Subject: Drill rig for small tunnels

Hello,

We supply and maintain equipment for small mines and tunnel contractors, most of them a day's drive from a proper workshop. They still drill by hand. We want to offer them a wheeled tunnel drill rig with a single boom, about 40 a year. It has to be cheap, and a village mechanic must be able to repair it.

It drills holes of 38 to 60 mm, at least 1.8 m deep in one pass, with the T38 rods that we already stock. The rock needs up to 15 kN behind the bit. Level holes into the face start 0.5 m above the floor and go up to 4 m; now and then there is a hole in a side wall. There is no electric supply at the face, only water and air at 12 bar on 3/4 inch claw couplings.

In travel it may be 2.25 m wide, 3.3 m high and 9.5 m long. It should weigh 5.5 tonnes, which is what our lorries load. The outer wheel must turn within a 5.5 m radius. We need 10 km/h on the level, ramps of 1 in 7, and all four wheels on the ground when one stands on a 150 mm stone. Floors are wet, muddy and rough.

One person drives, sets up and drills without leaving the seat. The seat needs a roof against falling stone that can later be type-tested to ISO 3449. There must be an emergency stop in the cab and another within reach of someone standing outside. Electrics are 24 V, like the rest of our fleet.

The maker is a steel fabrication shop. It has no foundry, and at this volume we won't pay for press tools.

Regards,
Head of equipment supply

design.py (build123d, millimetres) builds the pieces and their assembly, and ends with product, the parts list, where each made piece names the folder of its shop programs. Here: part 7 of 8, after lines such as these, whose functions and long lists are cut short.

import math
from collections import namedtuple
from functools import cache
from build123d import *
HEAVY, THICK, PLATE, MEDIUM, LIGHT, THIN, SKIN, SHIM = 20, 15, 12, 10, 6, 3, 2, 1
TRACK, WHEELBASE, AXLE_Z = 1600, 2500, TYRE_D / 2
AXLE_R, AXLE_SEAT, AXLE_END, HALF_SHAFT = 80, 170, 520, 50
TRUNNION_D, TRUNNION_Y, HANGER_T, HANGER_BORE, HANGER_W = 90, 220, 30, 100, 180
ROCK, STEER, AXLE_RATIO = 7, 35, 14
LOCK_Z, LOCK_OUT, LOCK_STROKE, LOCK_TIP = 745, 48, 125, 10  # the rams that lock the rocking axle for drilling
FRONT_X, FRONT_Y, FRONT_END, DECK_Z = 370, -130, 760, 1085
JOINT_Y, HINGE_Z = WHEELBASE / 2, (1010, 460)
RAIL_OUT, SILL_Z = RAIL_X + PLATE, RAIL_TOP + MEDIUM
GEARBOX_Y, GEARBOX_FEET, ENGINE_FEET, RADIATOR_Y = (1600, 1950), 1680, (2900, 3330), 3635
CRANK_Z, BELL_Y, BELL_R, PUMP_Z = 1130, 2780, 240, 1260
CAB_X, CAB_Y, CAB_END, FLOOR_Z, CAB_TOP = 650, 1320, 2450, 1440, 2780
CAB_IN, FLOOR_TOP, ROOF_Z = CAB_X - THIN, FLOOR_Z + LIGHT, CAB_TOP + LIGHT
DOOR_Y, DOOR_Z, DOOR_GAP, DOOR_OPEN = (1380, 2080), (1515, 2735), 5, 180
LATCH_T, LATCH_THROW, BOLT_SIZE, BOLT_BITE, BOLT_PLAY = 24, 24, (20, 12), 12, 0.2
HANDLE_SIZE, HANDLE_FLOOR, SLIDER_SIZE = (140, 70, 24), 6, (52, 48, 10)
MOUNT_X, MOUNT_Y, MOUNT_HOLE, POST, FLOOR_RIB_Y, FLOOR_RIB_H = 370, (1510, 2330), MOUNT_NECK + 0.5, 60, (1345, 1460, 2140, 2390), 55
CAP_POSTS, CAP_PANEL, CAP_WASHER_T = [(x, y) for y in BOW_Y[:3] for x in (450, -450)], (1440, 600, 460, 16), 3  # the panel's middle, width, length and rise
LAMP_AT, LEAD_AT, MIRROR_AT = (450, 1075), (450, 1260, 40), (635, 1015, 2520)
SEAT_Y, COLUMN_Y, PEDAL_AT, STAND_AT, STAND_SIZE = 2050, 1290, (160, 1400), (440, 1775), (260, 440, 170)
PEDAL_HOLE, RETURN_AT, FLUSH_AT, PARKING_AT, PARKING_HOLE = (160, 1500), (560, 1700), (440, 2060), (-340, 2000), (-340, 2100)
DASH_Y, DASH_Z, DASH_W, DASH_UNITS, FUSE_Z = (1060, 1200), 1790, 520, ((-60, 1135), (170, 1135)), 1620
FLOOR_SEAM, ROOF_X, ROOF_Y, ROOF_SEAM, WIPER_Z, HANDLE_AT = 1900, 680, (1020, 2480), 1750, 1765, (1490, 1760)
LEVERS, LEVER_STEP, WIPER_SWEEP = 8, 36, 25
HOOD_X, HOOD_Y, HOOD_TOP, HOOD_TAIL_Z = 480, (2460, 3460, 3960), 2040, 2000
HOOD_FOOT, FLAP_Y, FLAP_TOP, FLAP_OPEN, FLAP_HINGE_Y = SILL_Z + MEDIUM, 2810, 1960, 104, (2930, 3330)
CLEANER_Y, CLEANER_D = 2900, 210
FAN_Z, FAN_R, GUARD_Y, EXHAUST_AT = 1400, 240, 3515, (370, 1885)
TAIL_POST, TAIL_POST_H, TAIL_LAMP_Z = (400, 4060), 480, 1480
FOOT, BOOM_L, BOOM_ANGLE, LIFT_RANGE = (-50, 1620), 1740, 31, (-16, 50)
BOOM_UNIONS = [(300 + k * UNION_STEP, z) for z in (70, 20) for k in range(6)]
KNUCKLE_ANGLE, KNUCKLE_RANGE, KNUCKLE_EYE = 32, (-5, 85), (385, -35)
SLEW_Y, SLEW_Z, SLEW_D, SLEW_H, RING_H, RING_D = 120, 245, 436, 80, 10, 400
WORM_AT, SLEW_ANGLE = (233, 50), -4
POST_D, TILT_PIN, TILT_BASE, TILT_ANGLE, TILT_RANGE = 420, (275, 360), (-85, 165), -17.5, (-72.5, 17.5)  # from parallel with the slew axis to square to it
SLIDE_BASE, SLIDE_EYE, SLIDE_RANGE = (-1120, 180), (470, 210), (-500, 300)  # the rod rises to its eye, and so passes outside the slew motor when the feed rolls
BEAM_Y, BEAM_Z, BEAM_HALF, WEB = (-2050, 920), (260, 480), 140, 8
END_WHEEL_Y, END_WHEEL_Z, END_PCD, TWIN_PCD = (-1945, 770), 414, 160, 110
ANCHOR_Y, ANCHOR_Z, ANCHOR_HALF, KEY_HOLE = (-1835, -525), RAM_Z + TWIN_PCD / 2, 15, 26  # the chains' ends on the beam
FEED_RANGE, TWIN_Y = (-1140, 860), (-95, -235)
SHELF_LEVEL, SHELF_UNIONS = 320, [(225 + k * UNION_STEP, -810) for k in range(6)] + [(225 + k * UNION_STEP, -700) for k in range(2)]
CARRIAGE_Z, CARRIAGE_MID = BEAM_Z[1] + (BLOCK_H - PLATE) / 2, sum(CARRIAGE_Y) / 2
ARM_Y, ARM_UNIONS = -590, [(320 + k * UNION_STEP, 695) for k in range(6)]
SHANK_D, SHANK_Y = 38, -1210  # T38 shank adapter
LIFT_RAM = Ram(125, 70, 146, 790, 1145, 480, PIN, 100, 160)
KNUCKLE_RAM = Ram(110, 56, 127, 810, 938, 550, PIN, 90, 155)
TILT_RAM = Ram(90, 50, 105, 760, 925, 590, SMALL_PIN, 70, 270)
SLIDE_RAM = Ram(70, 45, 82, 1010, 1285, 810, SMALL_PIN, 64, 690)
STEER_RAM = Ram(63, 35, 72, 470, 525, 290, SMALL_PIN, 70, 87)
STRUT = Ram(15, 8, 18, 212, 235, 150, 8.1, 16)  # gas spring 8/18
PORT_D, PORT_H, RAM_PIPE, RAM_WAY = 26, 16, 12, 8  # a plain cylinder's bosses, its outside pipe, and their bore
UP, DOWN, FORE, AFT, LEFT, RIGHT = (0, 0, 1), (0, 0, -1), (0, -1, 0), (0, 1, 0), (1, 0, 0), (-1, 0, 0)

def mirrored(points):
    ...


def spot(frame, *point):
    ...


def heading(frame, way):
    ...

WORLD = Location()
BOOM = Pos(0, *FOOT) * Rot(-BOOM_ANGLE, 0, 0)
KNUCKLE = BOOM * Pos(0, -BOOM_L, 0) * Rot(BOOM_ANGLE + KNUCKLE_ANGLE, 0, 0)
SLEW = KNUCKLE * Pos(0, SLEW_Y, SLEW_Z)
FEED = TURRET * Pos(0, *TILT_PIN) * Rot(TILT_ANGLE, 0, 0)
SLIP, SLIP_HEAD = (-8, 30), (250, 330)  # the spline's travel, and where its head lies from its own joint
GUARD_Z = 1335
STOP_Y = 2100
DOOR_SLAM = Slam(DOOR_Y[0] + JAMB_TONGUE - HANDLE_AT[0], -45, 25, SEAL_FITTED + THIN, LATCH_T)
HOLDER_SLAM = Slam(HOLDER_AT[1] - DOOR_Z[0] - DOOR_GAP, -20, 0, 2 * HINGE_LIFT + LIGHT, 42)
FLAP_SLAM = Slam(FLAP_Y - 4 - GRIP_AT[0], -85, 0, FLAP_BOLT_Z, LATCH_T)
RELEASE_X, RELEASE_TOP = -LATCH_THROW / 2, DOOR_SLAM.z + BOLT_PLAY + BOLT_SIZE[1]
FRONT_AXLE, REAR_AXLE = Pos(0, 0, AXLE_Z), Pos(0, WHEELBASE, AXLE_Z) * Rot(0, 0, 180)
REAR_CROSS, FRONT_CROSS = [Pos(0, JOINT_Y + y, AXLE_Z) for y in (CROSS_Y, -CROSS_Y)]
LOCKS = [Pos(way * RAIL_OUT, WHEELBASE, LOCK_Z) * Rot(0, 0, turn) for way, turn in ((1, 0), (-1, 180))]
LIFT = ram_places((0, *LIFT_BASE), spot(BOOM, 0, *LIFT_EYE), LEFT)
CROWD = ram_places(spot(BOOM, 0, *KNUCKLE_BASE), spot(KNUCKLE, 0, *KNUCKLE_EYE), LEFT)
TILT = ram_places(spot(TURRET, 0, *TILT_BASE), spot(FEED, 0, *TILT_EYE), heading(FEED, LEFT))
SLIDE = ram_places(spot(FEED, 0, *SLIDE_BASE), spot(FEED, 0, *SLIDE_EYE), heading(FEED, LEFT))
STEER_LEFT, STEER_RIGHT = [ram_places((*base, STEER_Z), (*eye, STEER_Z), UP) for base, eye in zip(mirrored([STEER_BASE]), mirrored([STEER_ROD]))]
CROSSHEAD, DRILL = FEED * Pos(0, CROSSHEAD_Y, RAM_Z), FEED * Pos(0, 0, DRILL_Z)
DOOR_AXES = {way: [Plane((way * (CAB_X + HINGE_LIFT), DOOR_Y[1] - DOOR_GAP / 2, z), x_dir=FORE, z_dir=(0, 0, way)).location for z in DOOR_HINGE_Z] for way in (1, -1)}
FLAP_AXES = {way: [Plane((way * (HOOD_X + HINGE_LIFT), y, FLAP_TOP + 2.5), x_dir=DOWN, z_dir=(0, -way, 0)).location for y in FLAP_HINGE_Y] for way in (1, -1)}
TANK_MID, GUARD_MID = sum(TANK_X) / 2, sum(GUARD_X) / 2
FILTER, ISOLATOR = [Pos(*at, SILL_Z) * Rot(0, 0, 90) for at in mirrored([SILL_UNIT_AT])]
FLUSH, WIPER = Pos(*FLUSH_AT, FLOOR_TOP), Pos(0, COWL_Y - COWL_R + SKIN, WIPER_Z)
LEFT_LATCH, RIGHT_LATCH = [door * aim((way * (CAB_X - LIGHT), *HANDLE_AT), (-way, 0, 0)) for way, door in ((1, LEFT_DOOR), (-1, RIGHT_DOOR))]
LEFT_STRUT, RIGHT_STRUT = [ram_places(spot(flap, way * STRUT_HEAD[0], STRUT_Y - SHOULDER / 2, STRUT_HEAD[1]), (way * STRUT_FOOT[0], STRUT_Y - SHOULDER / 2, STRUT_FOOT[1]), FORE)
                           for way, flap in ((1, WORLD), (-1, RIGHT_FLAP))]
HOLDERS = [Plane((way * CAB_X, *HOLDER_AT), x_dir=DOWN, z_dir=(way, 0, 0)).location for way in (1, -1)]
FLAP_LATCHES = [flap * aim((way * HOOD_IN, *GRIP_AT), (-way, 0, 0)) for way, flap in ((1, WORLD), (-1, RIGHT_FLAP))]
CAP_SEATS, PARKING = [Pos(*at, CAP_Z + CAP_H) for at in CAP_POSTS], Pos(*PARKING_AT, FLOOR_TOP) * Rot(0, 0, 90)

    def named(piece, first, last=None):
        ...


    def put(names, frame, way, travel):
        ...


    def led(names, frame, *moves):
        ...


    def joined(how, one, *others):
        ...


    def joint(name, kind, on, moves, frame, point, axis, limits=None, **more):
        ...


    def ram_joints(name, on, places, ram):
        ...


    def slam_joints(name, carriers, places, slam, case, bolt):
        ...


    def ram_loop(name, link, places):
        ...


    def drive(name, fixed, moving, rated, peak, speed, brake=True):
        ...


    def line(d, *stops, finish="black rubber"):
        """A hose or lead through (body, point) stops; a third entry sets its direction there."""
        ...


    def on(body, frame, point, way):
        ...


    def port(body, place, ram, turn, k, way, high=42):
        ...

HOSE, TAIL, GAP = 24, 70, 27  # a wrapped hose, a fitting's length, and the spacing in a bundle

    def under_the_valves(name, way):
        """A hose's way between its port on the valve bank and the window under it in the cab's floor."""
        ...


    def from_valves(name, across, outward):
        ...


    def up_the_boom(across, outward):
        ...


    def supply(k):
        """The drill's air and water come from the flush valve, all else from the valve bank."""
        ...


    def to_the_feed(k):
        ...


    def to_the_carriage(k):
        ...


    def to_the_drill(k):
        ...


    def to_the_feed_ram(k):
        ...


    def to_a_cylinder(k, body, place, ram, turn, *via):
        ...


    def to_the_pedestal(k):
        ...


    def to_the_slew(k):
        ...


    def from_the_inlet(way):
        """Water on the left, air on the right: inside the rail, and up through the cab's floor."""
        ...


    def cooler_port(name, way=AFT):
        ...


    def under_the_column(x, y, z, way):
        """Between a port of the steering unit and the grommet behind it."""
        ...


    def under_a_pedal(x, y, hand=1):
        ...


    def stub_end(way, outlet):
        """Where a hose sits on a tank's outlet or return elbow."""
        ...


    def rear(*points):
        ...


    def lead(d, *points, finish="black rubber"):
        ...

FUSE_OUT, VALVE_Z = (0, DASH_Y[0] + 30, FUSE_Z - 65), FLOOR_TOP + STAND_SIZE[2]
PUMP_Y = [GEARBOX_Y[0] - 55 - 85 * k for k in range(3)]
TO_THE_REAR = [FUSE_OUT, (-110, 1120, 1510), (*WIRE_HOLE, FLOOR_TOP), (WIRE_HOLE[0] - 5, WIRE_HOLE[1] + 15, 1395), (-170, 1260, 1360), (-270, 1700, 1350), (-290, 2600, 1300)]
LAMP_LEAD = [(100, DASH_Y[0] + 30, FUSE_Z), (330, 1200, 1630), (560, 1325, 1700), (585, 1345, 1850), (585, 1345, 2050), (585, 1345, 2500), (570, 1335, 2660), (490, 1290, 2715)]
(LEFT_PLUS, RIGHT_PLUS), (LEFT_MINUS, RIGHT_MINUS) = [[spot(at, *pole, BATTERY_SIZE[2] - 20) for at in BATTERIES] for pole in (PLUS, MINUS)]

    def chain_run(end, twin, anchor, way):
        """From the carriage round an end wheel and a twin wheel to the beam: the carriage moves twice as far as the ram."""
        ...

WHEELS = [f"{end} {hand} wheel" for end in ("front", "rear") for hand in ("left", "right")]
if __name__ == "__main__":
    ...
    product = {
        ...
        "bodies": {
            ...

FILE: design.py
            "left flap": ["Flap latch-1", "Flap-1", *named("Flap stiffener", 1, 2), *named("Flap rib", 1, 2), *named("Hinge leaf", 1, 2), "Strut lug-1", "Strut screw-1"],
            "left strut barrel": ["Strut tube-1"],
            "left strut rod": ["Strut rod-1"],
            "right flap": ["Flap latch-2", "Flap-2", *named("Flap stiffener", 3, 4), *named("Flap rib", 3, 4), *named("Hinge leaf", 3, 4), "Strut lug-2", "Strut screw-3"],
            "right strut barrel": ["Strut tube-2"],
            "right strut rod": ["Strut rod-2"],
            "wiper": ["Wiper arm-1", "Wiper spindle-1"],
            "left door": [*named("Bolt M8x45", 1, 2), "Door frame-1", "Door glass-1", "Door handle-1", "Door latch-1", "Door lining-1", "Door bead-1", "Door skin-1",
                *named("Hinge leaf", 5, 6)],
            "left latch": ["Latch bolt-1"],
            "left grip": ["Handle grip-1", "Latch link-1"],
            "right door": [*named("Bolt M8x45", 3, 4), "Door frame-2", "Door glass-2", "Door handle-2", "Door latch-2", "Door lining-2", "Door bead-2", "Door skin-2",
                *named("Hinge leaf", 7, 8)],
            "right latch": ["Latch bolt-2"],
            "right grip": ["Handle grip-2", "Latch link-2"],
            "left holder": ["Holder bolt-1"],
            "right holder": ["Holder bolt-2"],
            "left flap latch": ["Flap bolt-1"],
            "right flap latch": ["Flap bolt-2"],
            "boom": [*named("Bolt M8x20", 23, 24), *named("Bolt M8x20", 26, 27), "Boom bulkhead-1", *named("Boom diaphragm", 1, 5), *named("Boom doubler", 1, 4),
                *named("Boom flange", 1, 2), *named("Boom side", 1, 2), *named("Boom top lug", 1, 2), "Short pin-5", "Grease nipple-6", "Grease nipple-9", *named("Hose end", 3, 14), *named("Union nut", 3, 14), "Hose eye-1",
                "Hose guide-1", *named("Hose union", 1, 12), *named("Lift lug", 1, 2), *named("Main flag", 3, 4), "Main flag-6", *named("Main pin", 1, 2), "Short pin-3", "Main flag-7"],
            "lift barrel": ["Lift barrel-1", "Large eye bush-1"],
            "lift rod": ["Lift rod-1", "Large eye bush-2"],
            "knuckle": ["Bolt M8x20-28", "Grease nipple-8", "Grease nipple-10", *named("Knuckle cheek", 1, 2), "Knuckle flange-1", "Knuckle nose-1", "Knuckle web-1", "Knuckle pin-1",
                *named("Pivot bush", 5, 6), "Pivot hub-2", *named("Screw M16x45", 1, 12), *named("Knuckle boss", 1, 2), "Slew housing-1", "Slew motor-1", "Main flag-8"],
            "slew worm": ["Slew worm-1"],
            "post": ["Bolt M8x20-29", "Bolt M8x20-31", *named("Long boss", 1, 2), "Long pin-1", "Main flag-9", "Main pin-3", *named("Post cheek", 1, 2), "Post flange-1",
                *named("Post gusset", 1, 4), *named("Post web", 1, 2), *named("Screw M16x45", 13, 28), "Slew ring-1", "Small flag-5"],
            "knuckle barrel": ["Knuckle barrel-1", "Large eye bush-3"],
            "knuckle rod": ["Knuckle rod-1", "Large eye bush-4"],
            "tilt barrel": ["Tilt barrel-1", "Eye bush-5"],
            "tilt rod": ["Tilt rod-1", "Eye bush-6"],
            "cradle": [*named("Block sleeve", 13, 24), *named("Bolt M12x60", 13, 24), "Bolt M8x20-30", "Bolt M8x20-32", "Cradle floor-1", "Cradle front-1", *named("Cradle side", 1, 2),
                "Eye pin-5", "Grease nipple-11", *named("Keeper", 5, 8), "Middle pin-1", *named("Pivot bush", 7, 8), "Pivot hub-3", *named("Saddle", 1, 2), *named("Saddle gusset", 1, 4),
                *named("Short boss", 1, 2), *named("Slide block", 9, 16), *named("Block shim", 9, 16), *named("Small flag", 6, 7), *named("Tilt lug", 1, 2)],
            "slide barrel": ["Slide barrel-1", "Eye bush-7"],
            "slide rod": ["Slide rod-1", "Eye bush-8"],
            "feed ram": [*named("Bolt M8x20", 33, 34), *named("Crosshead cheek", 1, 2), "Crosshead nut-1", *named("Crosshead shoe", 1, 2), *named("Shoe screw", 1, 4), *named("Eye pin", 6, 7), "Feed rod-1", *named("Small flag", 8, 9)],
            "rear twin wheel": ["Twin wheel-1", "Wheel bush-1"],
            "front twin wheel": ["Twin wheel-2", "Wheel bush-2"],
            "carriage": [*named("Block sleeve", 1, 12), *named("Bolt M12x60", 1, 12), *named("Carriage foot", 1, 2), *named("Carriage rib", 1, 2), "Carriage top-1",
                *named("Carriage wall", 1, 2), "Chain lug-1", "Drill collar-1", *named("End link", 1, 2), "Hose arm-1", *named("Hose end", 15, 20), *named("Union nut", 15, 20), *named("Hose union", 13, 18),
                *named("Keeper", 1, 4), "Rock drill-1", *named("Screw M16x45", 29, 32), *named("Chain pin", 1, 2), *named("Nut M8", 1, 2), *named("Slide block", 1, 8), *named("Block shim", 1, 8), "Chain lug-2"],
            "beam": [*named("Anchor lug", 1, 4), *named("Axle washer", 1, 2), "Beam nose-1", "Beam tail-1", *named("Bolt M12x25", 1, 4), *named("Bolt M8x20", 35, 37), "Cylinder rest-1",
                *named("End link", 3, 4), "Eye pin-8", "Feed barrel-1", "Large eye bush-5", "Feed chain-1", *named("Feed stop", 1, 4), "Front rail-1", *named("Front web", 1, 2), *named("Guide foot", 1, 2),
                *named("Guide gusset", 1, 2), *named("Hose elbow", 1, 8), *named("Hose end", 21, 28), *named("Union nut", 21, 28), "Hose shelf-1", "Main flag-10", "Nose plate-1", "Ram pin-1",
                *named("Ram spacer", 1, 2), "Rear rail-1", *named("Rear web", 1, 2), "Rod guide-1", "Runner-1", *named("Runner rib", 1, 2), *named("Screw M16x35", 1, 6),
                *named("Chain pin", 3, 4), *named("Nut M8", 3, 4), *named("Slide lug", 1, 2), *named("Small flag", 10, 11), *named("Spike", 1, 2), "Tension axle-1",
                "Tension bridge-1", *named("Tension nut", 1, 4), *named("Tension screw", 1, 2), "Wheel pin-1", *named("Wheel spacer", 1, 2)],
            "front end wheel": ["End wheel-1", "Wheel bush-3"],
            "rear end wheel": ["End wheel-2", "Wheel bush-4"],
            "shank": ["Shank-1"],
        },
        "joins": [
            *joined("press", "Pivot bush-1", "Hinge hub-1"),
            *joined("press", "Pivot bush-2", "Hinge hub-2"),
            *joined("press", "Pivot bush-3", "Pivot hub-1"),
            *joined("press", "Pivot bush-4", "Pivot hub-1"),
            *joined("press", "Trunnion bush-1", "Axle hanger-1"),
            *joined("press", "Trunnion bush-2", "Axle hanger-2"),
            *joined("weld", "Flap hinge-1", "Bonnet top-1"),
            *joined("weld", "Hinge leaf-1", "Flap-1"),
            *joined("weld", "Flap hinge-2", "Bonnet top-1"),
            *joined("weld", "Hinge leaf-2", "Flap-1"),
            *joined("weld", "Flap hinge-3", "Bonnet top-1"),
            *joined("weld", "Hinge leaf-3", "Flap-2"),
            *joined("weld", "Flap hinge-4", "Bonnet top-1"),
            *joined("weld", "Hinge leaf-4", "Flap-2"),
            *joined("weld", "Mirror arm-1", "Front roof-1", "Mirror stay-1"),
            *joined("weld", "Mirror arm-2", "Front roof-1", "Mirror stay-2"),
            *joined("glue", "Screen bead-1", "Windscreen-1", "Cowl-1", "Screen header-1", "Screen post-1", "Screen post-2"),
            *joined("glue", "Lamp lens-1", "Work lamp-1"),
            *joined("glue", "Lamp lens-2", "Work lamp-2"),
            *joined("glue", "Quarter bead-1", "Quarter glass-1", "Side frame-1"),
            *joined("glue", "Quarter bead-2", "Quarter glass-2", "Side frame-2"),
            *joined("glue", "Rear bead-1", "Rear glass-1", "Back frame-1"),
            *joined("clamp", "Mirror-1", "Mirror arm-1"),
            *joined("clamp", "Mirror-2", "Mirror arm-2"),
            *joined("weld", "Door hinge-1", "Side frame-1"),
            *joined("weld", "Hinge leaf-5", "Door frame-1"),
            *joined("weld", "Door hinge-2", "Side frame-1"),
            *joined("weld", "Hinge leaf-6", "Door frame-1"),
            *joined("glue", "Door bead-1", "Door glass-1", "Door frame-1"),
            *joined("glue", "Door seal-1", "Door stop-1"),
            *joined("glue", "Door lining-1", "Door frame-1"),
            *joined("weld", "Door hinge-3", "Side frame-2"),
            *joined("weld", "Hinge leaf-7", "Door frame-2"),
            *joined("weld", "Door hinge-4", "Side frame-2"),
            *joined("weld", "Hinge leaf-8", "Door frame-2"),
            *joined("glue", "Door bead-2", "Door glass-2", "Door frame-2"),
            *joined("glue", "Door seal-2", "Door stop-2"),
            *joined("glue", "Door lining-2", "Door frame-2"),
            *joined("press", "Pivot bush-5", "Pivot hub-2"),
            *joined("press", "Pivot bush-6", "Pivot hub-2"),
            *joined("press", "Pivot bush-7", "Pivot hub-3"),
            *joined("press", "Pivot bush-8", "Pivot hub-3"),
            *[[bush, eye, "press"] for bush, eye in zip(named("Eye bush", 1, 8), ("Steering barrel-1", "Steering rod-1", "Steering barrel-2", "Steering rod-2", "Tilt barrel-1", "Tilt rod-1", "Slide barrel-1", "Slide rod-1"))],
            *[[bush, eye, "press"] for bush, eye in zip(named("Large eye bush", 1, 5), ("Lift barrel-1", "Lift rod-1", "Knuckle barrel-1", "Knuckle rod-1", "Feed barrel-1"))],
            *joined("press", "Wheel bush-1", "Twin wheel-1"),
            *joined("press", "Wheel bush-2", "Twin wheel-2"),
            *joined("linked", "End link-1", "Chain pin-1"),
            *joined("linked", "End link-2", "Chain pin-2"),
            *joined("linked", "End link-3", "Chain pin-3"),
            *joined("linked", "End link-4", "Chain pin-4"),
            *joined("press", "Wheel bush-3", "End wheel-1"),
            *joined("press", "Wheel bush-4", "End wheel-2"),
            *joined("weld", "Rear bulkhead-1", "Rail-1", "Rail-2", "Hinge fork-1", "Hinge fork-2", "Hinge fork-3", "Hinge fork-4", "Steering lug-1", "Steering lug-2", "Steering lug-3",
                "Steering lug-4"),
            *joined("weld", "Rail-1", "Frame end-1", "Cross member-1", "Cross member-2", "Steering lug-1", "Steering lug-3", "Shelf-1", "Shelf-3", "Shelf-5", "Radiator shelf-1", "Sill-1"),
            *joined("weld", "Rail-2", "Frame end-1", "Cross member-1", "Cross member-2", "Steering lug-2", "Steering lug-4", "Shelf-2", "Shelf-4", "Shelf-6", "Radiator shelf-2", "Sill-2"),
            *joined("weld", "Frame end-1", "Sill-1", "Sill-2", "Radiator shelf-1", "Radiator shelf-2"),
            *joined("weld", "Rail gusset-1", "Rear bulkhead-1", "Rail-1"),
            *joined("weld", "Rail gusset-2", "Rear bulkhead-1", "Rail-2"),
            *joined("weld", "Cross member-1", "Axle tie-1", "Axle tie-2"),
            *joined("weld", "Cross member-2", "Axle tie-1", "Axle tie-2"),
            *joined("weld", "Sill-1", "Cab post-1", "Cab post-2", "Radiator stay-1"),
            *joined("weld", "Sill-2", "Cab post-3", "Cab post-4", "Radiator stay-2"),
            *joined("weld", "Cab gusset-1", "Rear bulkhead-1", "Rail-1", "Sill-1", "Cab post-1"),
            *joined("weld", "Cab gusset-2", "Rear bulkhead-1", "Rail-2", "Sill-2", "Cab post-3"),
            *joined("weld", "Cab yoke-1", "Rail-1", "Rail-2", "Axle tie-1", "Axle tie-2", "Sill-1", "Sill-2", "Cab post-2", "Cab post-4"),
            *joined("weld", "Cab post-1", "Post cap-1"),
            *joined("weld", "Cab post-2", "Post cap-2"),
            *joined("weld", "Cab post-3", "Post cap-3"),
            *joined("weld", "Cab post-4", "Post cap-4"),
            *joined("weld", "Tank shell-1", "Tank inner end-1", "Oil tank end-1", "Oil tank front-1", "Tank lid-1", "Mudguard-1", "Clean-out-1", "Tank baffle-1"),
            *joined("weld", "Mudguard-1", *named("Guard rib", 1, 3), "Grab loop-3"),
            *joined("weld", "Tank inner end-1", "Oil tank front-1", "Tank lid-1", "Tank pad-1", "Tank pad-2", "Suction stub-1", "Drain plug-1", "Tank baffle-1"),
            *joined("weld", "Oil tank end-1", "Oil tank front-1", "Tank lid-1", "Step-1", "Step-2", "Mudguard-1", "Tank baffle-1"),
            *joined("weld", "Oil tank front-1", "Tank lid-1", "Filler neck-1"),
            *joined("weld", "Tank lid-1", "Return stub-1", "Grab loop-1"),
            *joined("weld", "Tank shell-2", "Tank inner end-2", "Tank end-1", "Tank front-1", "Tank lid-2", "Mudguard-2", "Clean-out-2"),
            *joined("weld", "Mudguard-2", *named("Guard rib", 4, 6), "Grab loop-4"),
            *joined("weld", "Tank inner end-2", "Tank front-1", "Tank lid-2", "Tank pad-3", "Tank pad-4", "Fuel stub-1", "Drain plug-2"),
            *joined("weld", "Tank end-1", "Tank front-1", "Tank lid-2", "Step-3", "Step-4", "Mudguard-2", "Level gauge-1"),
            *joined("weld", "Oil tank front-1", "Oil gauge-1"),
            *[join for rib in named("Tank rib", 1, 2) for join in joined("weld", rib, "Oil tank end-1", "Tank shell-1")],
            *[join for rib in named("Tank rib", 3, 4) for join in joined("weld", rib, "Tank end-1", "Tank shell-2")],
            *[[f"Step-{k}", f"Step tread-{k}", "weld"] for k in range(1, 5)],
            *[[f"Tank inner end-{k}", f"Tank ear-{k}", "weld"] for k in (1, 2)],
            *[join for k in (1, 2) for join in joined("weld", f"Tank bracket-{k}", f"Rail-{k}", "Rear bulkhead-1")],
            *joined("weld", "Tank front-1", "Tank lid-2", "Filler neck-2"),
            *joined("weld", "Tank lid-2", "Fuel stub-2", "Grab loop-2"),
            *joined("weld", "Eye pin-1", "Small flag-1"),
            *joined("weld", "Eye pin-2", "Small flag-2"),
            *joined("weld", "Front bulkhead-1", "Front side-1", "Front side-2", "Bulkhead brace-1", "Bulkhead brace-2", "Deck-1", "Hinge tongue-1", "Hinge tongue-2", "Steering ears-1",
                "Steering ears-2", "Tongue rib-1"),
            *joined("weld", "Front side-1", "Axle pad-1", "Front gusset-1", "Front plate-1", "Deck beam-1", "Deck-1"),
            *joined("weld", "Front side-2", "Axle pad-2", "Front gusset-2", "Front plate-1", "Deck beam-1", "Deck-1"),
            *joined("weld", "Axle pad-1", "Front gusset-1"),
            *joined("weld", "Axle pad-2", "Front gusset-2"),
            *joined("weld", "Front plate-1", "Deck-1"),
            *joined("weld", "Deck beam-1", "Deck-1"),
            *joined("weld", "Bulkhead brace-1", "Deck-1"),
            *joined("weld", "Bulkhead brace-2", "Deck-1"),
            *joined("weld", "Deck-1", "Tower front-1", "Tower side-1", "Tower side-2", "Lift base lug-1", "Lift base lug-2"),
            *joined("weld", "Hinge tongue-1", "Hinge hub-1", "Tongue rib-1"),
            *joined("weld", "Hinge tongue-2", "Hinge hub-2"),
            *joined("weld", "Steering ears-2", "Tongue rib-1"),
            *joined("weld", "Tower front-1", "Tower rib-1", "Tower side-1", "Tower side-2", "Tower top-1", "Lift base lug-1", "Lift base lug-2", "Foot lug-1", "Foot lug-2"),
            *joined("weld", "Tower rib-1", "Tower side-1", "Tower side-2"),
            *joined("weld", "Tower side-1", "Tower back-1", "Tower top-1"),
            *joined("weld", "Tower side-2", "Tower back-1", "Tower top-1", "Slew bulkhead-1"),
            *joined("weld", "Tower back-1", "Tower top-1"),
            *joined("weld", "Tower web-1", "Tower front-1", "Tower rib-1", "Tower top-1"),
            *joined("weld", "Tower web-2", "Tower front-1", "Tower rib-1", "Tower top-1"),
            *joined("weld", "Foot lug-1", "Pivot hub-1"),
            *joined("weld", "Foot lug-2", "Pivot hub-1"),
            *joined("weld", "Eye pin-3", "Small flag-3"),
            *joined("weld", "Eye pin-4", "Small flag-4"),
            *joined("weld", "Short pin-1", "Main flag-1"),
            *joined("weld", "Short pin-2", "Main flag-2"),
            *joined("weld", "Ballast front-1", "Ballast end-1", "Ballast end-2", "Battery shelf-1", "Battery shelf-2", "Ballast top-1"),

            *joined("weld", "Ballast end-1", "Ballast back-1", "Ballast top-1"),
            *joined("weld", "Ballast end-2", "Ballast back-1", "Ballast top-1"),
            *joined("weld", "Ballast back-1", "Battery shelf-1", "Battery shelf-2", "Ballast top-1"),
            *joined("glue", "Ballast top-1", *named("Battery liner", 1, 2)),
            *joined("weld", "Ballast top-1", "Lamp post-1", "Lamp post-2", "Lashing eye-1", "Lashing eye-2"),
            *joined("weld", "Bonnet arch-1", "Bonnet foot-1", "Bonnet foot-2", "Bonnet panel-1", "Bonnet panel-2", "Bonnet top-1"),
            *joined("weld", "Bonnet foot-1", "Bonnet arch-2", "Bonnet arch-3", "Bonnet panel-1", "Bonnet side-1"),
            *joined("weld", "Bonnet foot-2", "Bonnet arch-2", "Bonnet arch-3", "Bonnet panel-2", "Bonnet side-2"),
            *joined("weld", "Bonnet arch-2", "Bonnet panel-1", "Bonnet panel-2", "Bonnet top-1"),
            *joined("weld", "Bonnet arch-3", "Bonnet top-1", "Strut boss-1", "Strut boss-2"),
            *joined("weld", "Bonnet panel-1", "Bonnet top-1"),
            *joined("weld", "Bonnet panel-2", "Bonnet top-1"),
            *joined("weld", "Bonnet top-1", "Bonnet tail-1", "Bonnet side-1", "Bonnet side-2"),
            *joined("weld", "Bonnet tail-1", "Bonnet side-1", "Bonnet side-2"),
            *joined("weld", "Bonnet side-1", "Vent grille-1", "Vent tab-1", "Radiator baffle-1"),
            *joined("weld", "Bonnet side-2", "Vent grille-2", "Vent tab-2", "Radiator baffle-1"),
            *joined("weld", "Flap-1", *named("Flap stiffener", 1, 2), *named("Flap rib", 1, 2), "Flap latch-1"),  # stitched
            *[join for rib in named("Flap rib", 1, 2) for join in joined("weld", rib, *named("Flap stiffener", 1, 2))],
            *joined("weld", "Flap rib-2", "Strut lug-1"),
            *joined("weld", "Flap-2", *named("Flap stiffener", 3, 4), *named("Flap rib", 3, 4), "Flap latch-2"),  # stitched
            *[join for rib in named("Flap rib", 3, 4) for join in joined("weld", rib, *named("Flap stiffener", 3, 4))],
            *joined("weld", "Flap rib-4", "Strut lug-2"),
            *joined("weld", "Front floor-1", "Rear floor-1", "Floor rib-1", "Floor rib-2", "Stand end-2", "Pillar-1", "Pillar-4", "Dashboard-1", "Cab side-1", "Cab side-2", "Cowl-1"),
            *joined("weld", "Rear floor-1", "Floor rib-3", "Floor rib-4", "Pillar-2", "Pillar-3", "Pillar-5", "Pillar-6", "Cab side-1", "Cab side-2", "Cab back-1"),
            *joined("weld", "Stand end-1", "Rear floor-1", "Stand ledge-1", "Stand ledge-2"),
            *joined("weld", "Stand end-2", "Stand ledge-1", "Stand ledge-2"),
            *[[rail, bow, "weld"] for rail in named("Roof rail", 1, 2) for bow in named("Roof bow", 1, 4)],
            *[[f"Roof bow-{(k + 1) // 2}", f"Cap post-{k}", "weld"] for k in range(1, len(CAP_POSTS) + 1)],
            *joined("weld", "Roof bow-1", "Roof horn-1", "Roof horn-2"),
            *joined("weld", "Front roof-1", *named("Roof rail", 1, 2), *named("Roof bow", 1, 2), *named("Roof horn", 1, 2), "Screen header-1"),
            *joined("weld", "Rear roof-1", *named("Roof rail", 1, 2), *named("Roof bow", 2, 4)),
            *joined("weld", "Door stop-1", "Pillar-2", "Front floor-1", "Front roof-1"),
            *joined("weld", "Door stop-2", "Pillar-5", "Front floor-1", "Front roof-1"),
            *joined("weld", "Pillar-1", "Door stop-1", "Cab side-1", "Side frame-1", "Front roof-1"),
            *joined("weld", "Pillar-2", "Cab side-1", "Side frame-1", "Rear roof-1"),
            *joined("weld", "Pillar-3", "Cab side-1", "Side frame-1", "Cab back-1", "Back frame-1", "Rear roof-1"),
            *joined("weld", "Pillar-4", "Door stop-2", "Cab side-2", "Side frame-2", "Front roof-1"),
            *joined("weld", "Pillar-5", "Cab side-2", "Side frame-2", "Rear roof-1"),
            *joined("weld", "Pillar-6", "Cab side-2", "Side frame-2", "Cab back-1", "Back frame-1", "Rear roof-1"),
            *joined("weld", "Cab side-1", "Side frame-1", "Cab back-1", "Cowl-1", "Handrail-1", "Side sweep-1"),
            *joined("weld", "Cab side-2", "Side frame-2", "Cab back-1", "Cowl-1", "Handrail-2", "Side sweep-2"),
            *joined("weld", "Side frame-1", "Back frame-1", "Front roof-1", "Rear roof-1", "Handrail-1", "Mirror stay-1", "Screen post-1"),
            *joined("weld", "Side frame-2", "Back frame-1", "Front roof-1", "Rear roof-1", "Handrail-2", "Mirror stay-2", "Screen post-2"),
            *joined("weld", "Cab back-1", "Back frame-1"),
            *joined("weld", "Back frame-1", "Rear roof-1"),
            *joined("weld", "Cowl-1", "Cowl brow-1", "Cowl bead-1", "Left cowl cheek-1", "Right cowl cheek-1"),
            *joined("weld", "Front roof-1", "Rear roof-1", "Lamp hood-1", "Lamp hood-2"),
            *joined("weld", "Door frame-1", "Door skin-1"),
            *joined("weld", "Door frame-2", "Door skin-2"),
            *joined("weld", "Boom flange-1", "Boom side-1", "Boom side-2", "Boom diaphragm-1", "Boom diaphragm-2", "Boom diaphragm-3", "Boom diaphragm-4", "Boom diaphragm-5",
                "Lift lug-1", "Lift lug-2"),
            *joined("weld", "Boom side-1", "Boom diaphragm-1", "Boom diaphragm-2", "Boom diaphragm-3", "Boom diaphragm-4", "Boom diaphragm-5", "Boom flange-2", "Boom doubler-1",
                "Boom doubler-2", "Boom bulkhead-1", "Hose guide-1"),
            *joined("weld", "Boom side-2", "Boom diaphragm-1", "Boom diaphragm-2", "Boom diaphragm-3", "Boom diaphragm-4", "Boom diaphragm-5", "Boom flange-2", "Boom doubler-3",
                "Boom doubler-4", "Hose eye-1"),
            *joined("weld", "Boom diaphragm-1", "Boom flange-2"),
            *joined("weld", "Boom diaphragm-2", "Boom flange-2"),
            *joined("weld", "Boom diaphragm-3", "Boom flange-2"),
            *joined("weld", "Boom diaphragm-4", "Boom flange-2"),
            *joined("weld", "Boom diaphragm-5", "Boom flange-2"),
            *joined("weld", "Boom flange-2", "Boom top lug-1", "Boom top lug-2"),
            *joined("weld", "Main pin-1", "Main flag-3"),
            *joined("weld", "Short pin-3", "Main flag-4"),
            *joined("weld", "Short pin-4", "Main flag-5"),
            *joined("weld", "Knuckle flange-1", "Knuckle cheek-1", "Knuckle cheek-2", "Knuckle web-1"),
            *joined("weld", "Knuckle cheek-1", "Pivot hub-2", "Knuckle nose-1", "Knuckle web-1", "Knuckle boss-1"),
            *joined("weld", "Knuckle cheek-2", "Pivot hub-2", "Knuckle nose-1", "Knuckle web-1", "Knuckle boss-2"),
            *joined("weld", "Main pin-2", "Main flag-6"),
            *joined("weld", "Short pin-5", "Main flag-7"),
            *joined("weld", "Knuckle pin-1", "Main flag-8"),
            *joined("weld", "Post flange-1", "Post cheek-1", "Post cheek-2", "Post web-1", "Post web-2", "Post gusset-1", "Post gusset-2", "Post gusset-3", "Post gusset-4"),
            *joined("weld", "Post cheek-1", "Post web-1", "Post web-2", "Post gusset-1", "Post gusset-3", "Long boss-1"),
            *joined("weld", "Post cheek-2", "Post web-1", "Post web-2", "Post gusset-2", "Post gusset-4", "Long boss-2"),
            *joined("weld", "Long pin-1", "Small flag-5"),
            *joined("weld", "Cradle floor-1", "Cradle side-1", "Cradle side-2", "Tilt lug-1", "Tilt lug-2", "Cradle front-1"),
            *joined("weld", "Cradle side-1", "Short boss-1", "Pivot hub-3", "Cradle front-1", "Saddle-1", "Saddle-2", "Saddle gusset-1", "Saddle gusset-3"),
            *joined("weld", "Cradle side-2", "Short boss-2", "Pivot hub-3", "Cradle front-1", "Saddle-1", "Saddle-2", "Saddle gusset-2", "Saddle gusset-4"),
            *joined("weld", "Cradle front-1", "Saddle-1"),
            *joined("weld", "Saddle-1", "Saddle gusset-1", "Saddle gusset-2"),
            *joined("weld", "Saddle-2", "Saddle gusset-3", "Saddle gusset-4"),
            *joined("weld", "Middle pin-1", "Small flag-6"),
            *joined("weld", "Main pin-3", "Main flag-9"),
            *joined("weld", "Eye pin-5", "Small flag-7"),
            *joined("weld", "Crosshead nut-1", "Crosshead cheek-1", "Crosshead cheek-2"),
            *joined("weld", "Eye pin-6", "Small flag-8"),
            *joined("weld", "Eye pin-7", "Small flag-9"),
            *joined("weld", "Carriage top-1", "Carriage rib-1", "Carriage rib-2", "Carriage wall-1", "Carriage wall-2", "Chain lug-1", "Chain lug-2"),
            *joined("weld", "Carriage rib-1", "Carriage wall-1", "Carriage wall-2", "Carriage foot-1", "Carriage foot-2"),
            *joined("weld", "Carriage rib-2", "Carriage wall-1", "Carriage wall-2", "Carriage foot-1", "Carriage foot-2"),
            *joined("weld", "Carriage wall-1", "Carriage foot-1", "Hose arm-1"),
            *joined("weld", "Carriage wall-2", "Carriage foot-2"),
            *joined("weld", "Carriage foot-1", "Hose arm-1"),
            *joined("weld", "Nose plate-1", "Spike-1", "Spike-2"),
            *joined("weld", "Rod guide-1", "Guide foot-1", "Guide foot-2", "Guide gusset-1", "Guide gusset-2"),
            *joined("weld", "Guide foot-1", "Guide gusset-1"),
            *joined("weld", "Guide foot-2", "Guide gusset-2"),
            *joined("weld", "Front rail-1", "Rear rail-1", *named("Anchor lug", 1, 4), "Cylinder rest-1", "Front web-1", "Front web-2",
                "Rear web-1", "Rear web-2", "Beam nose-1", "Feed stop-1", "Feed stop-2"),
            *joined("weld", "Rear rail-1", "Rear web-1", "Rear web-2", "Beam tail-1", "Feed stop-3", "Feed stop-4"),
            *joined("weld", "Cylinder rest-1", "Rear web-1", "Rear web-2", "Anchor lug-3", "Anchor lug-4"),
            *joined("weld", "Front web-1", "Rear web-1", "Runner-1", "Beam nose-1", "Hose shelf-1"),
            *joined("weld", "Front web-2", "Rear web-2", "Runner-1", "Beam nose-1"),
            *joined("weld", "Rear web-1", "Runner rib-1", "Runner rib-2", "Runner-1", "Beam tail-1"),
            *joined("weld", "Rear web-2", "Runner rib-1", "Runner rib-2", "Runner-1", "Beam tail-1"),
            *joined("weld", "Runner rib-1", "Runner-1"),
            *joined("weld", "Runner rib-2", "Runner-1"),
            *joined("weld", "Runner-1", "Slide lug-1", "Slide lug-2"),
            *joined("weld", "Eye pin-9", "Small flag-12"),
            *joined("weld", "Ram pin-1", "Main flag-10"),
            *joined("weld", "Wheel pin-1", "Small flag-10"),
            *joined("weld", "Eye pin-8", "Small flag-11"),
        ],
        "joints": [
            joint("steering", "hinge", "rear frame", "front frame", WORLD, (0, JOINT_Y, HINGE_Z[0]), UP, (-STEER, STEER)),
            *ram_joints("left steering", "rear frame", STEER_LEFT, STEER_RAM),
            *ram_joints("right steering", "rear frame", STEER_RIGHT, STEER_RAM),
            joint("axle rock", "hinge", "rear frame", "rear axle", REAR_AXLE, (0, TRUNNION_Y + HANGER_T / 2, 0), AFT, (-ROCK, ROCK), holds_by="load"),
            *[joint(f"{hand} axle lock", "slide", "rear frame", f"{hand} axle lock", lock, (LOCK_OUT, 0, 0), DOWN, (0, LOCK_STROKE)) for hand, lock in zip(("left", "right"), LOCKS)],  # each runs out until it meets the axle
            *[joint(name, "hinge", on, name, WORLD, (x, y, AXLE_Z), LEFT)
              for name, (on, y, x) in zip(WHEELS, [(on, y, x) for on, y in (("front frame", 0), ("rear axle", WHEELBASE)) for x in (AXLE_END, -AXLE_END)])],
            joint("drive shaft", "hinge", "rear frame", "drive shaft", WORLD, (0, GEARBOX_Y[0], AXLE_Z), AFT),
            joint("rear cross", "hinge", "drive shaft", "rear cross", REAR_CROSS, (0, 0, 0), UP),
            joint("slip tube", "hinge", "rear cross", "slip tube", REAR_CROSS, (0, 0, 0), LEFT),
            joint("slip shaft", "slide", "slip tube", "slip shaft", FRONT_CROSS, (0, SLIP_HEAD[0], 0), AFT, SLIP),
            joint("front cross", "hinge", "slip shaft", "front cross", FRONT_CROSS, (0, 0, 0), LEFT),
            joint("front shaft", "hinge", "front frame", "front shaft", FRONT_AXLE, (0, TRUNNION_Y, 0), AFT),
            joint("lift", "hinge", "front frame", "boom", BOOM, (0, 0, 0), RIGHT, [a - BOOM_ANGLE for a in LIFT_RANGE]),
            *ram_joints("lift", "front frame", LIFT, LIFT_RAM),
            joint("knuckle", "hinge", "boom", "knuckle", KNUCKLE, (0, 0, 0), LEFT, KNUCKLE_RANGE),
            *ram_joints("knuckle", "boom", CROWD, KNUCKLE_RAM),
            # With the feed near the slew axis, it is rolled with the slide fully out: its tail then passes ahead of the boom and its hose bulkhead.
            joint("slew", "hinge", "knuckle", "post", SLEW, (0, 0, SLEW_H - 20), UP, (-180 - SLEW_ANGLE, 180 - SLEW_ANGLE)),
            joint("slew worm", "hinge", "knuckle", "slew worm", SLEW, (0, *WORM_AT), LEFT),
            joint("tilt", "hinge", "post", "cradle", FEED, (0, 0, 0), LEFT, TILT_RANGE),
            *ram_joints("tilt", "post", TILT, TILT_RAM),
            joint("slide", "slide", "cradle", "beam", FEED, (0, 0, BEAM_Z[0]), FORE, SLIDE_RANGE),
            *ram_joints("slide", "cradle", SLIDE, SLIDE_RAM),
            joint("feed", "slide", "beam", "carriage", FEED, (0, CARRIAGE_MID, BEAM_Z[1]), FORE, FEED_RANGE),
            joint("feed ram", "slide", "beam", "feed ram", CROSSHEAD, (0, 0, 0), AFT, [v / 2 for v in FEED_RANGE]),
            *[joint(f"{end} end wheel", "hinge", "beam", f"{end} end wheel", FEED, (0, y, END_WHEEL_Z), LEFT) for end, y in zip(("front", "rear"), END_WHEEL_Y)],
            *[joint(f"{end} twin wheel", "hinge", "feed ram", f"{end} twin wheel", CROSSHEAD, (0, y, 0), LEFT) for end, y in zip(("rear", "front"), TWIN_Y)],
            joint("rotation", "hinge", "carriage", "shank", DRILL, (0, -950, 0), FORE),
            joint("wiper", "hinge", "rear frame", "wiper", WIPER, (0, 20, 0), AFT, (-WIPER_SWEEP, WIPER_SWEEP)),
            # A door is swung by hand, and held shut by its latch and open by its holder. A flap's gas spring holds it up with 53 N m against its 40.
            *[joint(f"{hand} door", "hinge", "rear frame", f"{hand} door", DOOR_AXES[way][0], (0, 0, 0), UP, (-DOOR_OPEN, 0), holds_by=[f"Holder bolt-{k}", f"Door frame-{k}"],
                    after={f"{hand} latch": LATCH_THROW, f"{hand} holder": LATCH_THROW}) for k, way, hand in ((1, 1, "left"), (2, -1, "right"))],
            *slam_joints("latch", ("left door", "right door"), (LEFT_LATCH, RIGHT_LATCH), DOOR_SLAM, "Door latch", "Latch bolt"),
            *[joint(f"{hand} grip", "slide", f"{hand} door", f"{hand} grip", latch, (RELEASE_X, 0, -LIGHT - SKIN - HANDLE_FLOOR - SLIDER_SIZE[2] / 2), LEFT, (0, LATCH_THROW))
              for hand, latch in (("left", LEFT_LATCH), ("right", RIGHT_LATCH))],
            *slam_joints("holder", ("rear frame", "rear frame"), HOLDERS, HOLDER_SLAM, "Door holder", "Holder bolt"),
            joint("left flap", "hinge", "rear frame", "left flap", FLAP_AXES[1][0], (0, 0, 0), UP, (0, FLAP_OPEN), holds_by=["Strut tube-1", "Strut rod-1"], after={"left flap latch": LATCH_THROW}),
            joint("right flap", "hinge", "rear frame", "right flap", FLAP_AXES[-1][0], (0, 0, 0), UP, (-FLAP_OPEN, 0), holds_by=["Strut tube-2", "Strut rod-2"], after={"right flap latch": LATCH_THROW}),
            *slam_joints("flap latch", ("left flap", "right flap"), FLAP_LATCHES, FLAP_SLAM, "Flap latch", "Flap bolt"),
            *ram_joints("left strut", "left flap", LEFT_STRUT, STRUT),
            *ram_joints("right strut", "right flap", RIGHT_STRUT, STRUT),
        ],
        "loops": [
            ram_loop("left steering", "front frame", STEER_LEFT), ram_loop("right steering", "front frame", STEER_RIGHT),
            ram_loop("lift", "boom", LIFT), ram_loop("knuckle", "knuckle", CROWD), ram_loop("tilt", "cradle", TILT), ram_loop("slide", "beam", SLIDE),
            ram_loop("left strut", "rear frame", LEFT_STRUT), ram_loop("right strut", "rear frame", RIGHT_STRUT),
            *[{"between": ["front cross", "front shaft"], "at": spot(FRONT_CROSS, 0, 0, z), "axis": UP} for z in (36, -36)],  # a trunnion in each ear
            *[{"between": [f"{hand} grip", f"{hand} latch"], "at": spot(latch, RELEASE_X, 0, RELEASE_TOP - BOLT_SIZE[1] / 2), "axis": heading(latch, UP)}
              for hand, latch in (("left", LEFT_LATCH), ("right", RIGHT_LATCH))],  # the link makes outside grip and bolt move together
        ],
        "stops": [*[{"joint": "feed", "at": at, "between": ["Carriage foot-1", stop]} for at, stop in zip(FEED_RANGE, ("Feed stop-3", "Feed stop-1"))],
                  *[{"joint": "steering", "at": at, "between": ["Hinge tongue-1", "Rear bulkhead-1"]} for at in (-STEER, STEER)]],
        "couples": [
            {"follows": "slew worm", "drive": "slew", "ratio": 62, "between": ["Slew worm-1", "Slew ring-1"], "unit": True},
            *[{"follows": wheel, "drive": shaft, "ratio": 1 / AXLE_RATIO, "between": [hub, pinion], "unit": True}
              for wheel, hub, (shaft, pinion) in zip(WHEELS, named("Wheel hub", 3, 4) + named("Wheel hub", 1, 2), [("front shaft", "Pinion-2")] * 2 + [("drive shaft", "Pinion-1")] * 2)],
            {"follows": "feed ram", "drive": "feed", "ratio": 0.5, "cable": True},  # the ram drives the carriage, by two chains round its twin wheels; the idlers turn freely
        ],
        # Peak: what a cylinder gives at 160 bar on its shortest lever, in the way that the load asks. The cylinders' valves and levers work as sold, and have no joints here.
        "drives": [
            drive("steering", "Steering barrel-1", "Steering rod-1", 15000, 16500, 18),  # 3.6 turns of the wheel from lock to lock; both cylinders together
            *[drive(f"{hand} axle lock", f"Lock barrel-{k}", f"Lock plunger-{k}", 10000, 11000, 50) for k, hand in ((1, "left"), (2, "right"))],  # set at 30 bar; the check valve then holds 96 kN
            drive("lift", "Lift barrel-1", "Lift rod-1", 54000, 59000, 8),
            drive("knuckle", "Knuckle barrel-1", "Knuckle rod-1", 23500, 25000, 8),
            drive("slew", "Slew motor-1", "Slew worm-1", 8000, 10000, 6),
            drive("tilt", "Tilt barrel-1", "Tilt rod-1", 18000, 19100, 8),
            drive("slide", "Slide barrel-1", "Slide rod-1", 16400, 18500, 100),  # relieved at 82 bar
            drive("feed", "Feed barrel-1", "Feed rod-1", 15000, 18400, 400),  # rated: what the slide blocks and idlers leave of it
            drive("rotation", "Rock drill-1", "Shank-1", 400, 500, 1500, brake=False),
            drive("drive shaft", "Engine-1", "Output shaft-1", 570, 1500, 4550),  # 12 km/h
            drive("wiper", "Wiper motor-1", "Wiper spindle-1", 4, 15, 80, brake=False),
        ],
        "tools": [{"on": "Shank-1", "at": spot(DRILL, 0, SHANK_Y, 0), "payload_kg": 25}],  # coupling, 2.2 m rod and bit, which the user fits
        "rolls": {"along": FORE, "wheels": [[name, tyre] for name, tyre in zip(WHEELS, named("Tyre", 1, 4))], "driven_by": "rear left wheel"},
        "carries": [{"on": ["Spike-1", "Spike-2"], "newtons": 15000, "way": heading(FEED, AFT)}, {"on": ["Seat-1"], "newtons": 1000}],
        "spec": {"grams": 5500000, "volts": 24},
        # Oil, 160 bar, 185 L/min at the working speed of 1800 rpm: tank > strainer > triple gear pump. One section > percussion (66 L/min); the second > rotation (60 L/min);
        #   the third > priority valve > steering unit and brake booster, and what they leave > each cylinder and the slew motor. All return by the cooler and the filter.
        #   Port reliefs at 100 bar guard the feed's return and the slide's piston side. One at 82 bar on the slide's rod side keeps its push to 18.5 kN. The feed's pressure is turned down for high holes in the side wall, which would tip the rig.
        # Water and oiled air from the tunnel's mains, 12 bar: inlet couplings on the rails > flush valve in the cab > the drill's flushing head and shank.
        # Engine: fuel tank > injection pump > tank; air filter > inlet; silencer > tail pipe; two hoses to the radiator, two from the converter; a throttle cable from the pedal.
        # Brakes: the pedal's boosted tandem cylinder > one circuit for each axle. The parking lever's cable > the brake on the gearbox's output.
        # 24 V: two batteries in series, minus to the engine block > isolator > starter (250 A fuse), alternator and fuse box (60 A fuse) > gauges,
        #   column switches, gearbox solenoids, two work lamps (3.4 A), tail lamps, wiper (1.3 A). Each thin lead has two cores or more.
        # The parking lever's switch puts the gearbox in neutral and sets the axle locks (1 A). The seat switch opens the dump valve (1 A), so the levers are dead as one climbs past them.
        # All three stop buttons lie in series with the fuel solenoid and the dump valve, so any one stops the pump and every drive.
        "cables": [
            chain_run(END_WHEEL_Y[0], TWIN_Y[1], ANCHOR_Y[0], -1), chain_run(END_WHEEL_Y[1], TWIN_Y[0], ANCHOR_Y[1], 1),
            *[supply(k) for k in range(len(BOOM_UNIONS))],
            *[to_the_feed(k) for k in range(len(SHELF_UNIONS))],
            *[to_the_carriage(k) for k in range(len(ARM_UNIONS))],
            *[to_the_drill(k) for k in range(len(ARM_UNIONS))],
            *[to_the_feed_ram(k) for k in (0, 1)],
            *[to_a_cylinder(k, "cradle", SLIDE[0], SLIDE_RAM, 180, (200, -2020, 1950), (165, -2010, 2400), (165, -1975, 2850), (100, -1975, 3090), (15, -1985, 3200)) for k in (8, 9)],
            *[to_a_cylinder(k, "tilt barrel", TILT[0], TILT_RAM, 45, (170, -2130, 1950), (110, -2190, 2300), (100, -2150, 2640)) for k in (10, 11)],
            *[hose(k) for hose in (to_the_pedestal, to_the_slew) for k in (0, 1)],
            *[line(18, *from_valves(("lift", k), 2.4 * GAP, (k - 0.5) * GAP), ("front frame", (240, -120, 1190 + 30 * k)), port("lift barrel", LIFT[0], LIFT_RAM, 90, k, -1)) for k in (0, 1)],
            *[line(18, *from_valves(("knuckle", k), -2.4 * GAP, (k + 0.5) * GAP - 14), *up_the_boom(-2.4 * GAP, (k + 0.5) * GAP - 14), on("boom", BOOM, (130, -640 - 40 * k, 230), (-0.3, -0.3, 1)), port("knuckle barrel", CROWD[0], KNUCKLE_RAM, 180, k, -1)) for k in (0, 1)],
            line(76, stub_end(1, True), *rear((362, 1372, 950), (290, 1374, 1175)), ("rear frame", (70, PUMP_Y[2], PUMP_Z), RIGHT)),  # suction
            *[line(HOSE, ("rear frame", (-70, y, PUMP_Z), RIGHT), *rear((-135, y + 5, 1310), (-60, 1555 - 35 * k, 1365), (230, 1610 - 35 * k, 1380)),
                   *under_the_valves(("inlet", k), UP)) for k, y in enumerate(PUMP_Y[:2])],  # pressure
            line(40, *under_the_valves("return", DOWN), *rear((400, 2000, 1325), (290, 2190, 1330), (295, 2600, 1330), (290, 3300, 1310)), cooler_port("oil in")),  # return: valve bank, cooler, filter, tank
            line(40, cooler_port("oil out", FORE), *rear((330, 3400, 1520), (360, 3290, 1300)), on("rear frame", FILTER, (65, 0, 32), RIGHT)),
            *[line(20, ("rear frame", (-205, 1900 - 60 * k, 1080 + 35 * k), RIGHT), *[("rear frame", (x, y, 1080 + 35 * k), AFT) for x, y in ((-300, 2020), (-245, MOUNT_Y[1]), (-345, 2750), (-345, 3250))], *rear((-298, 3420, 1120 + 50 * k)), cooler_port(name))
              for k, name in enumerate(("converter in", "converter out"))],
            *[line(12, *under_the_valves(("axle lock", way), DOWN), *rear(*via), ("rear frame", (way * (RAIL_OUT + LOCK_OUT), WHEELBASE - 40, LOCK_Z + 332), AFT))
              for way, via in ((1, [(490, 2030, 1240), (455, 2250, 1110)]), (-1, [(300, 1990, 1385), (0, 2030, 1320), (-440, 2130, 1250), (-458, 2300, 1110)]))],  # axle locks
            line(40, on("rear frame", FILTER, (-65, 0, 32), RIGHT), *rear((362, 2560, 1235), (450, 2350, 1265), (530, 1950, 1345)), (*stub_end(1, False)[:2], FORE)),
            from_the_inlet(1), from_the_inlet(-1),
            line(14, stub_end(-1, True), *rear((-375, 1370, 1100), (-300, 1400, 1250), (-265, 1480, 1290), (-280, 1620, 1265), (-290, 2700, 1240), (-280, 3000, 1230))),  # fuel
            line(14, stub_end(-1, False), *rear((-490, 1900, 1345), (-315, 2050, 1275), (-280, MOUNT_Y[1], 1275), (-315, 2700, 1250), (-315, 2980, 1225), (-280, 3080, 1200))),  # fuel return
            line(7, *under_a_pedal(0, 0, -1), *rear((-215, 1600, 1375), (-250, 2000, 1360), (-270, 2700, 1340), (-250, 2980, 1300))),
            line(45, ("rear frame", (-50, 3420, 1560), AFT), *rear((-85, 3465, 1650), (-120, 3485, 1740)), cooler_port("water in")),  # moulded coolant hoses
            line(45, cooler_port("water out", FORE), ("rear frame", (-150, 3440, 1070), FORE)),
            line(60, ("rear frame", (150, 3380, 1800), AFT), ("rear frame", (EXHAUST_AT[0], 3700, EXHAUST_AT[1]), AFT), ("rear frame", (EXHAUST_AT[0], HOOD_Y[2] + 15, EXHAUST_AT[1]), AFT), finish="blackened steel"),
            line(8, *under_a_pedal(-5, -5), *rear((110, 1455, 1372), (50, 1320, 1345)), ("front frame", (175, 1170, 1130)), ("front frame", (165, 1100, 950)), ("front frame", (55, 1010, 880)), ("front frame", (50, 950, 720)),
                 ("front frame", (45, FRONT_END + 10, AXLE_Z + 55), FORE), ("front frame", (20, 350, 760)), ("front frame", (0, 0, AXLE_Z + 190), FORE)),
            *[line(8, *[("front frame", (way * x, y, z)) for x, y, z in ((0, 0, AXLE_Z + 190), (110, -60, 790), (215, -130, 700), (320, -160, 655), (440, -160, 665), (500, -150, 715))], finish="zinc steel") for way in (1, -1)],
            line(8, *under_a_pedal(5, 5), *rear((250, 1700, 1360), (270, 2100, 1130), (235, MOUNT_Y[1], 1040), (250, 2470, 900)), ("rear axle", (250, WHEELBASE + 30, AXLE_Z + 85))),
            *[line(8, *[("rear axle", p) for p in ((250, WHEELBASE + 30, AXLE_Z + 85), *over, (way * 330, 2630, 640), (way * 450, 2650, 650), (way * 500, 2660, 700))], finish="zinc steel")
              for way, over in ((1, []), (-1, [(120, WHEELBASE, 790), (-120, WHEELBASE, 790), (-260, 2560, 700)]))],
            line(7, on("rear frame", PARKING, (75, 0, 40), LEFT), *[("rear frame", (*PARKING_HOLE, z), DOWN) for z in (FLOOR_TOP, FLOOR_Z - 10)], *rear((-290, 2070, 1250), (-250, 2020, 980)), ("rear frame", (-190, 1920, 900), LEFT)),  # parking brake
            line(20, ("rear frame", (-70, PUMP_Y[2], PUMP_Z), RIGHT), *rear((-115, 1372, 1320)), *under_the_column(-12, -22, 30, UP)),  # steering: supply, what is left over, return, booster, cylinders
            line(20, *under_the_column(12, -22, 30, DOWN), *rear((90, 1455, 1362), (280, 1590, 1395)), *under_the_valves(("inlet", 2), UP)),
            line(14, *under_the_column(0, 0, 130, DOWN), *rear((60, 1455, 1370), (220, 1700, 1400), (300, 1890, 1385)), *under_the_valves("steering return", UP)),
            line(8, *under_the_column(0, 28, 145, DOWN), *rear((70, 1455, 1374), (135, 1500, 1390)), *[(body, p, -Vector(way)) for body, p, way in under_a_pedal(-5, 5)[::-1]]),
            line(8, *under_a_pedal(5, -5), *rear((230, 1740, 1385), (310, 1940, 1400)), *under_the_valves("booster return", UP)),
            *[line(14, *under_the_column(way * (26 - 9 * k), 18 * k, 70 + 30 * k, DOWN), ("rear frame", (way * 95, 1455, 1350 - 16 * k)), ("rear frame", (way * (225 + 16 * k), 1520, 1230)),
                   ("rear frame", (way * 150, 1560 - 20 * k, 850), DOWN), ("rear frame", (way * 230, 1630 + 20 * k, 715 - 30 * k), (0.6 * way, 1, 0)),
                   port(f"{hand} steering barrel", place[0], STEER_RAM, -90, 1 - k, -1, PORT_H))
              for way, hand, place in ((1, "left", STEER_LEFT), (-1, "right", STEER_RIGHT)) for k in (0, 1)],
            lead(70, (0, CLEANER_Y, HOOD_TOP), (0, CLEANER_Y, 1900), (-150, 2950, 1720), (-155, 2980, 1570)),  # air
            lead(14, LEFT_PLUS, (520, 3950, 1185), (330, 3925, 1132), (0, 3925, 1128), (-330, 3925, 1132), (-520, 3950, 1185), RIGHT_MINUS),  # the link between the batteries
            lead(14, LEFT_MINUS, (515, 3850, 1185), (360, 3800, 1150), (365, 3700, 1215), (365, 3580, 1215), (358, 3470, 1215), (190, 3400, 1200)),  # earth
            lead(14, RIGHT_PLUS, (-515, 3850, 1185), (-360, 3800, 1150), (-365, 3700, 1215), (-365, 3400, 1220), spot(ISOLATOR, 75, 0, 30), finish="red rubber"),
            lead(14, spot(ISOLATOR, 55, -40, 30), (-290, 3200, 1190), (-230, 3410, 1035), (-140, 3458, 1010), (0, 3458, 1010), (140, 3458, 1010), (230, 3410, 1040), (235, 3200, 1130), finish="red rubber"),  # starter
            lead(10, spot(ISOLATOR, 20, -40, 45), (-295, 3080, 1320), (-245, 3130, 1400), finish="red rubber"),  # alternator
            lead(10, *TO_THE_REAR, (-345, 2850, 1265), spot(ISOLATOR, -75, 0, 45), finish="red rubber"),  # to the fuse box
            lead(6, *TO_THE_REAR[:6], (-240, 1820, 1290), (-195, 1850, 1240)),  # gearbox solenoids
            lead(6, FUSE_OUT, (0, 1160, 1510), (0, COLUMN_Y - 50, FLOOR_TOP + 100)),  # column switches
            lead(6, *TO_THE_REAR, (-300, 2900, 1290), (-280, 3040, 1280)),  # fuel solenoid
            *[line(5, *[("rear frame", p) for p in (*TO_THE_REAR, (-305, 3050, 1305), (-360, 3500, 1260), (-355, 3720, 1225), (-345, 3810, 1165))], ("rear frame", (0.8 * x, 3880, 1152), (x, 0, 0) if x > 0 else AFT),
                   ("rear frame", (x, HOOD_Y[2], 1152), AFT), ("rear frame", (x, y - 35, 1260), UP), ("rear frame", (x, y, TAIL_LAMP_Z), AFT)) for x, y in mirrored([TAIL_POST])],
            lead(6, *TO_THE_REAR[:5], (-100, 1600, 1375), (300, 1850, 1385), (500, 2000, 1360), (620, 2080, 1265), (GUARD_MID - 60, STOP_Y, 1260), (GUARD_MID, STOP_Y, GUARD_Z + THIN)),  # stop buttons at ground level
            lead(6, *TO_THE_REAR[:5], (-300, 1850, 1385), (-500, 2000, 1360), (-620, 2080, 1265), (60 - GUARD_MID, STOP_Y, 1260), (-GUARD_MID, STOP_Y, GUARD_Z + THIN)),
            *[lead(6, (0, DASH_Y[0] + 30, FUSE_Z + 65), (x, y, 1770), (x, y, DASH_Z + 2)) for x, y in DASH_UNITS],
            lead(5, (-100, DASH_Y[0] + 30, FUSE_Z), (-285, 1090, 1650), (-270, 1035, 1720), (-40, 1010, WIPER_Z)),
            line(6, *rear(*TO_THE_REAR[:5], (-100, 1600, 1385), (250, 1880, 1405), (470, 1902, 1405)), *under_the_valves("solenoids", UP)),  # dump and axle lock valves
            lead(5, (-150, SEAT_Y, FLOOR_TOP + 20), (PARKING_AT[0] + 25, PARKING_AT[1], FLOOR_TOP + 20)),  # seat switch
            lead(6, spot(PARKING, -75, 0, 20), (-300, 1800, 1455), (-290, 1450, 1455), (-240, 1220, 1475), FUSE_OUT),  # with the parking brake's switch
            *[line(5, *[("rear frame", (way * x, y, z)) for x, y, z in LAMP_LEAD], ("rear frame", (way * LEAD_AT[0], LEAD_AT[1], CAB_TOP), UP),
                   *[("rear frame", (way * LEAD_AT[0], y, ROOF_Z + LEAD_AT[2]), FORE) for y in (LEAD_AT[1] - 60, LAMP_AT[1] + 30)]) for way in (1, -1)],
        ],
        "order": [
            {"group": "rear frame", "steps": [
                {"put": ["Rear bulkhead-1"]},
                put(named("Rail", 1, 2), WORLD, AFT, 2240),
                put(["Frame end-1"], WORLD, AFT, 30),
                put(named("Cross member", 1, 2), WORLD, DOWN, 500),
                put(named("Axle tie", 1, 2), WORLD, DOWN, 500),
                put(named("Hinge fork", 1, 4), WORLD, FORE, 300),
                put(named("Steering lug", 1, 2), WORLD, DOWN, 440),
                put(named("Steering lug", 3, 4), WORLD, UP, 320),
                put(named("Rail gusset", 1, 2), WORLD, DOWN, 170),
                put(named("Shelf", 1, 6), WORLD, UP, 260),
                put(named("Radiator shelf", 1, 2), WORLD, UP, 270),
                put(["Cab yoke-1"], WORLD, UP, 320),
                put(named("Cab gusset", 1, 2), WORLD, UP, 240),
                put(["Sill-1"], WORLD, LEFT, 100),
                put(["Sill-2"], WORLD, RIGHT, 100),
                put(named("Radiator stay", 1, 2), WORLD, UP, 30),
                put(named("Cab post", 1, 4), WORLD, UP, 210),
                put(named("Post cap", 1, 4), WORLD, UP, 30),
                put(["Tank bracket-1"], WORLD, LEFT, 90),
                put(["Tank bracket-2"], WORLD, RIGHT, 90),
            ]},
            {"put": ["@rear frame"]},
            {"group": "oil tank", "steps": [
                {"put": ["Tank shell-1"]},
                put(["Oil tank end-1"], WORLD, LEFT, 30),
                put(named("Tank rib", 1, 2), WORLD, RIGHT, 430),
                put(["Tank inner end-1"], WORLD, RIGHT, 30),
                put(["Oil tank front-1"], WORLD, FORE, 30),
                put(["Tank baffle-1"], WORLD, UP, 820),
                put(["Tank lid-1"], WORLD, UP, 30),
                put([*named("Tank pad", 1, 2), "Tank ear-1"], WORLD, RIGHT, 30),
                put(["Suction stub-1"], WORLD, RIGHT, 240),
                put(["Return stub-1"], WORLD, UP, 650),
                put(["Drain plug-1"], WORLD, RIGHT, 120),
                put(["Filler neck-1"], WORLD, FORE, 30),
                put(named("Step", 1, 2), WORLD, LEFT, 150),
                *[led([tread], WORLD, (0, 0, 30), (150, 0, 0)) for tread in named("Step tread", 1, 2)],
                put(["Mudguard-1"], WORLD, AFT, 30),
                put(["Grab loop-1"], WORLD, UP, 110),
                put(["Grab loop-3"], WORLD, UP, 120),
                put(named("Guard rib", 1, 3), WORLD, (0, 0.6, -0.8), 900),
                put(["Clean-out-1"], WORLD, DOWN, 30),
                put(["Oil gauge-1"], WORLD, FORE, 180),
            ]},
            put(["@oil tank"], WORLD, LEFT, 180),
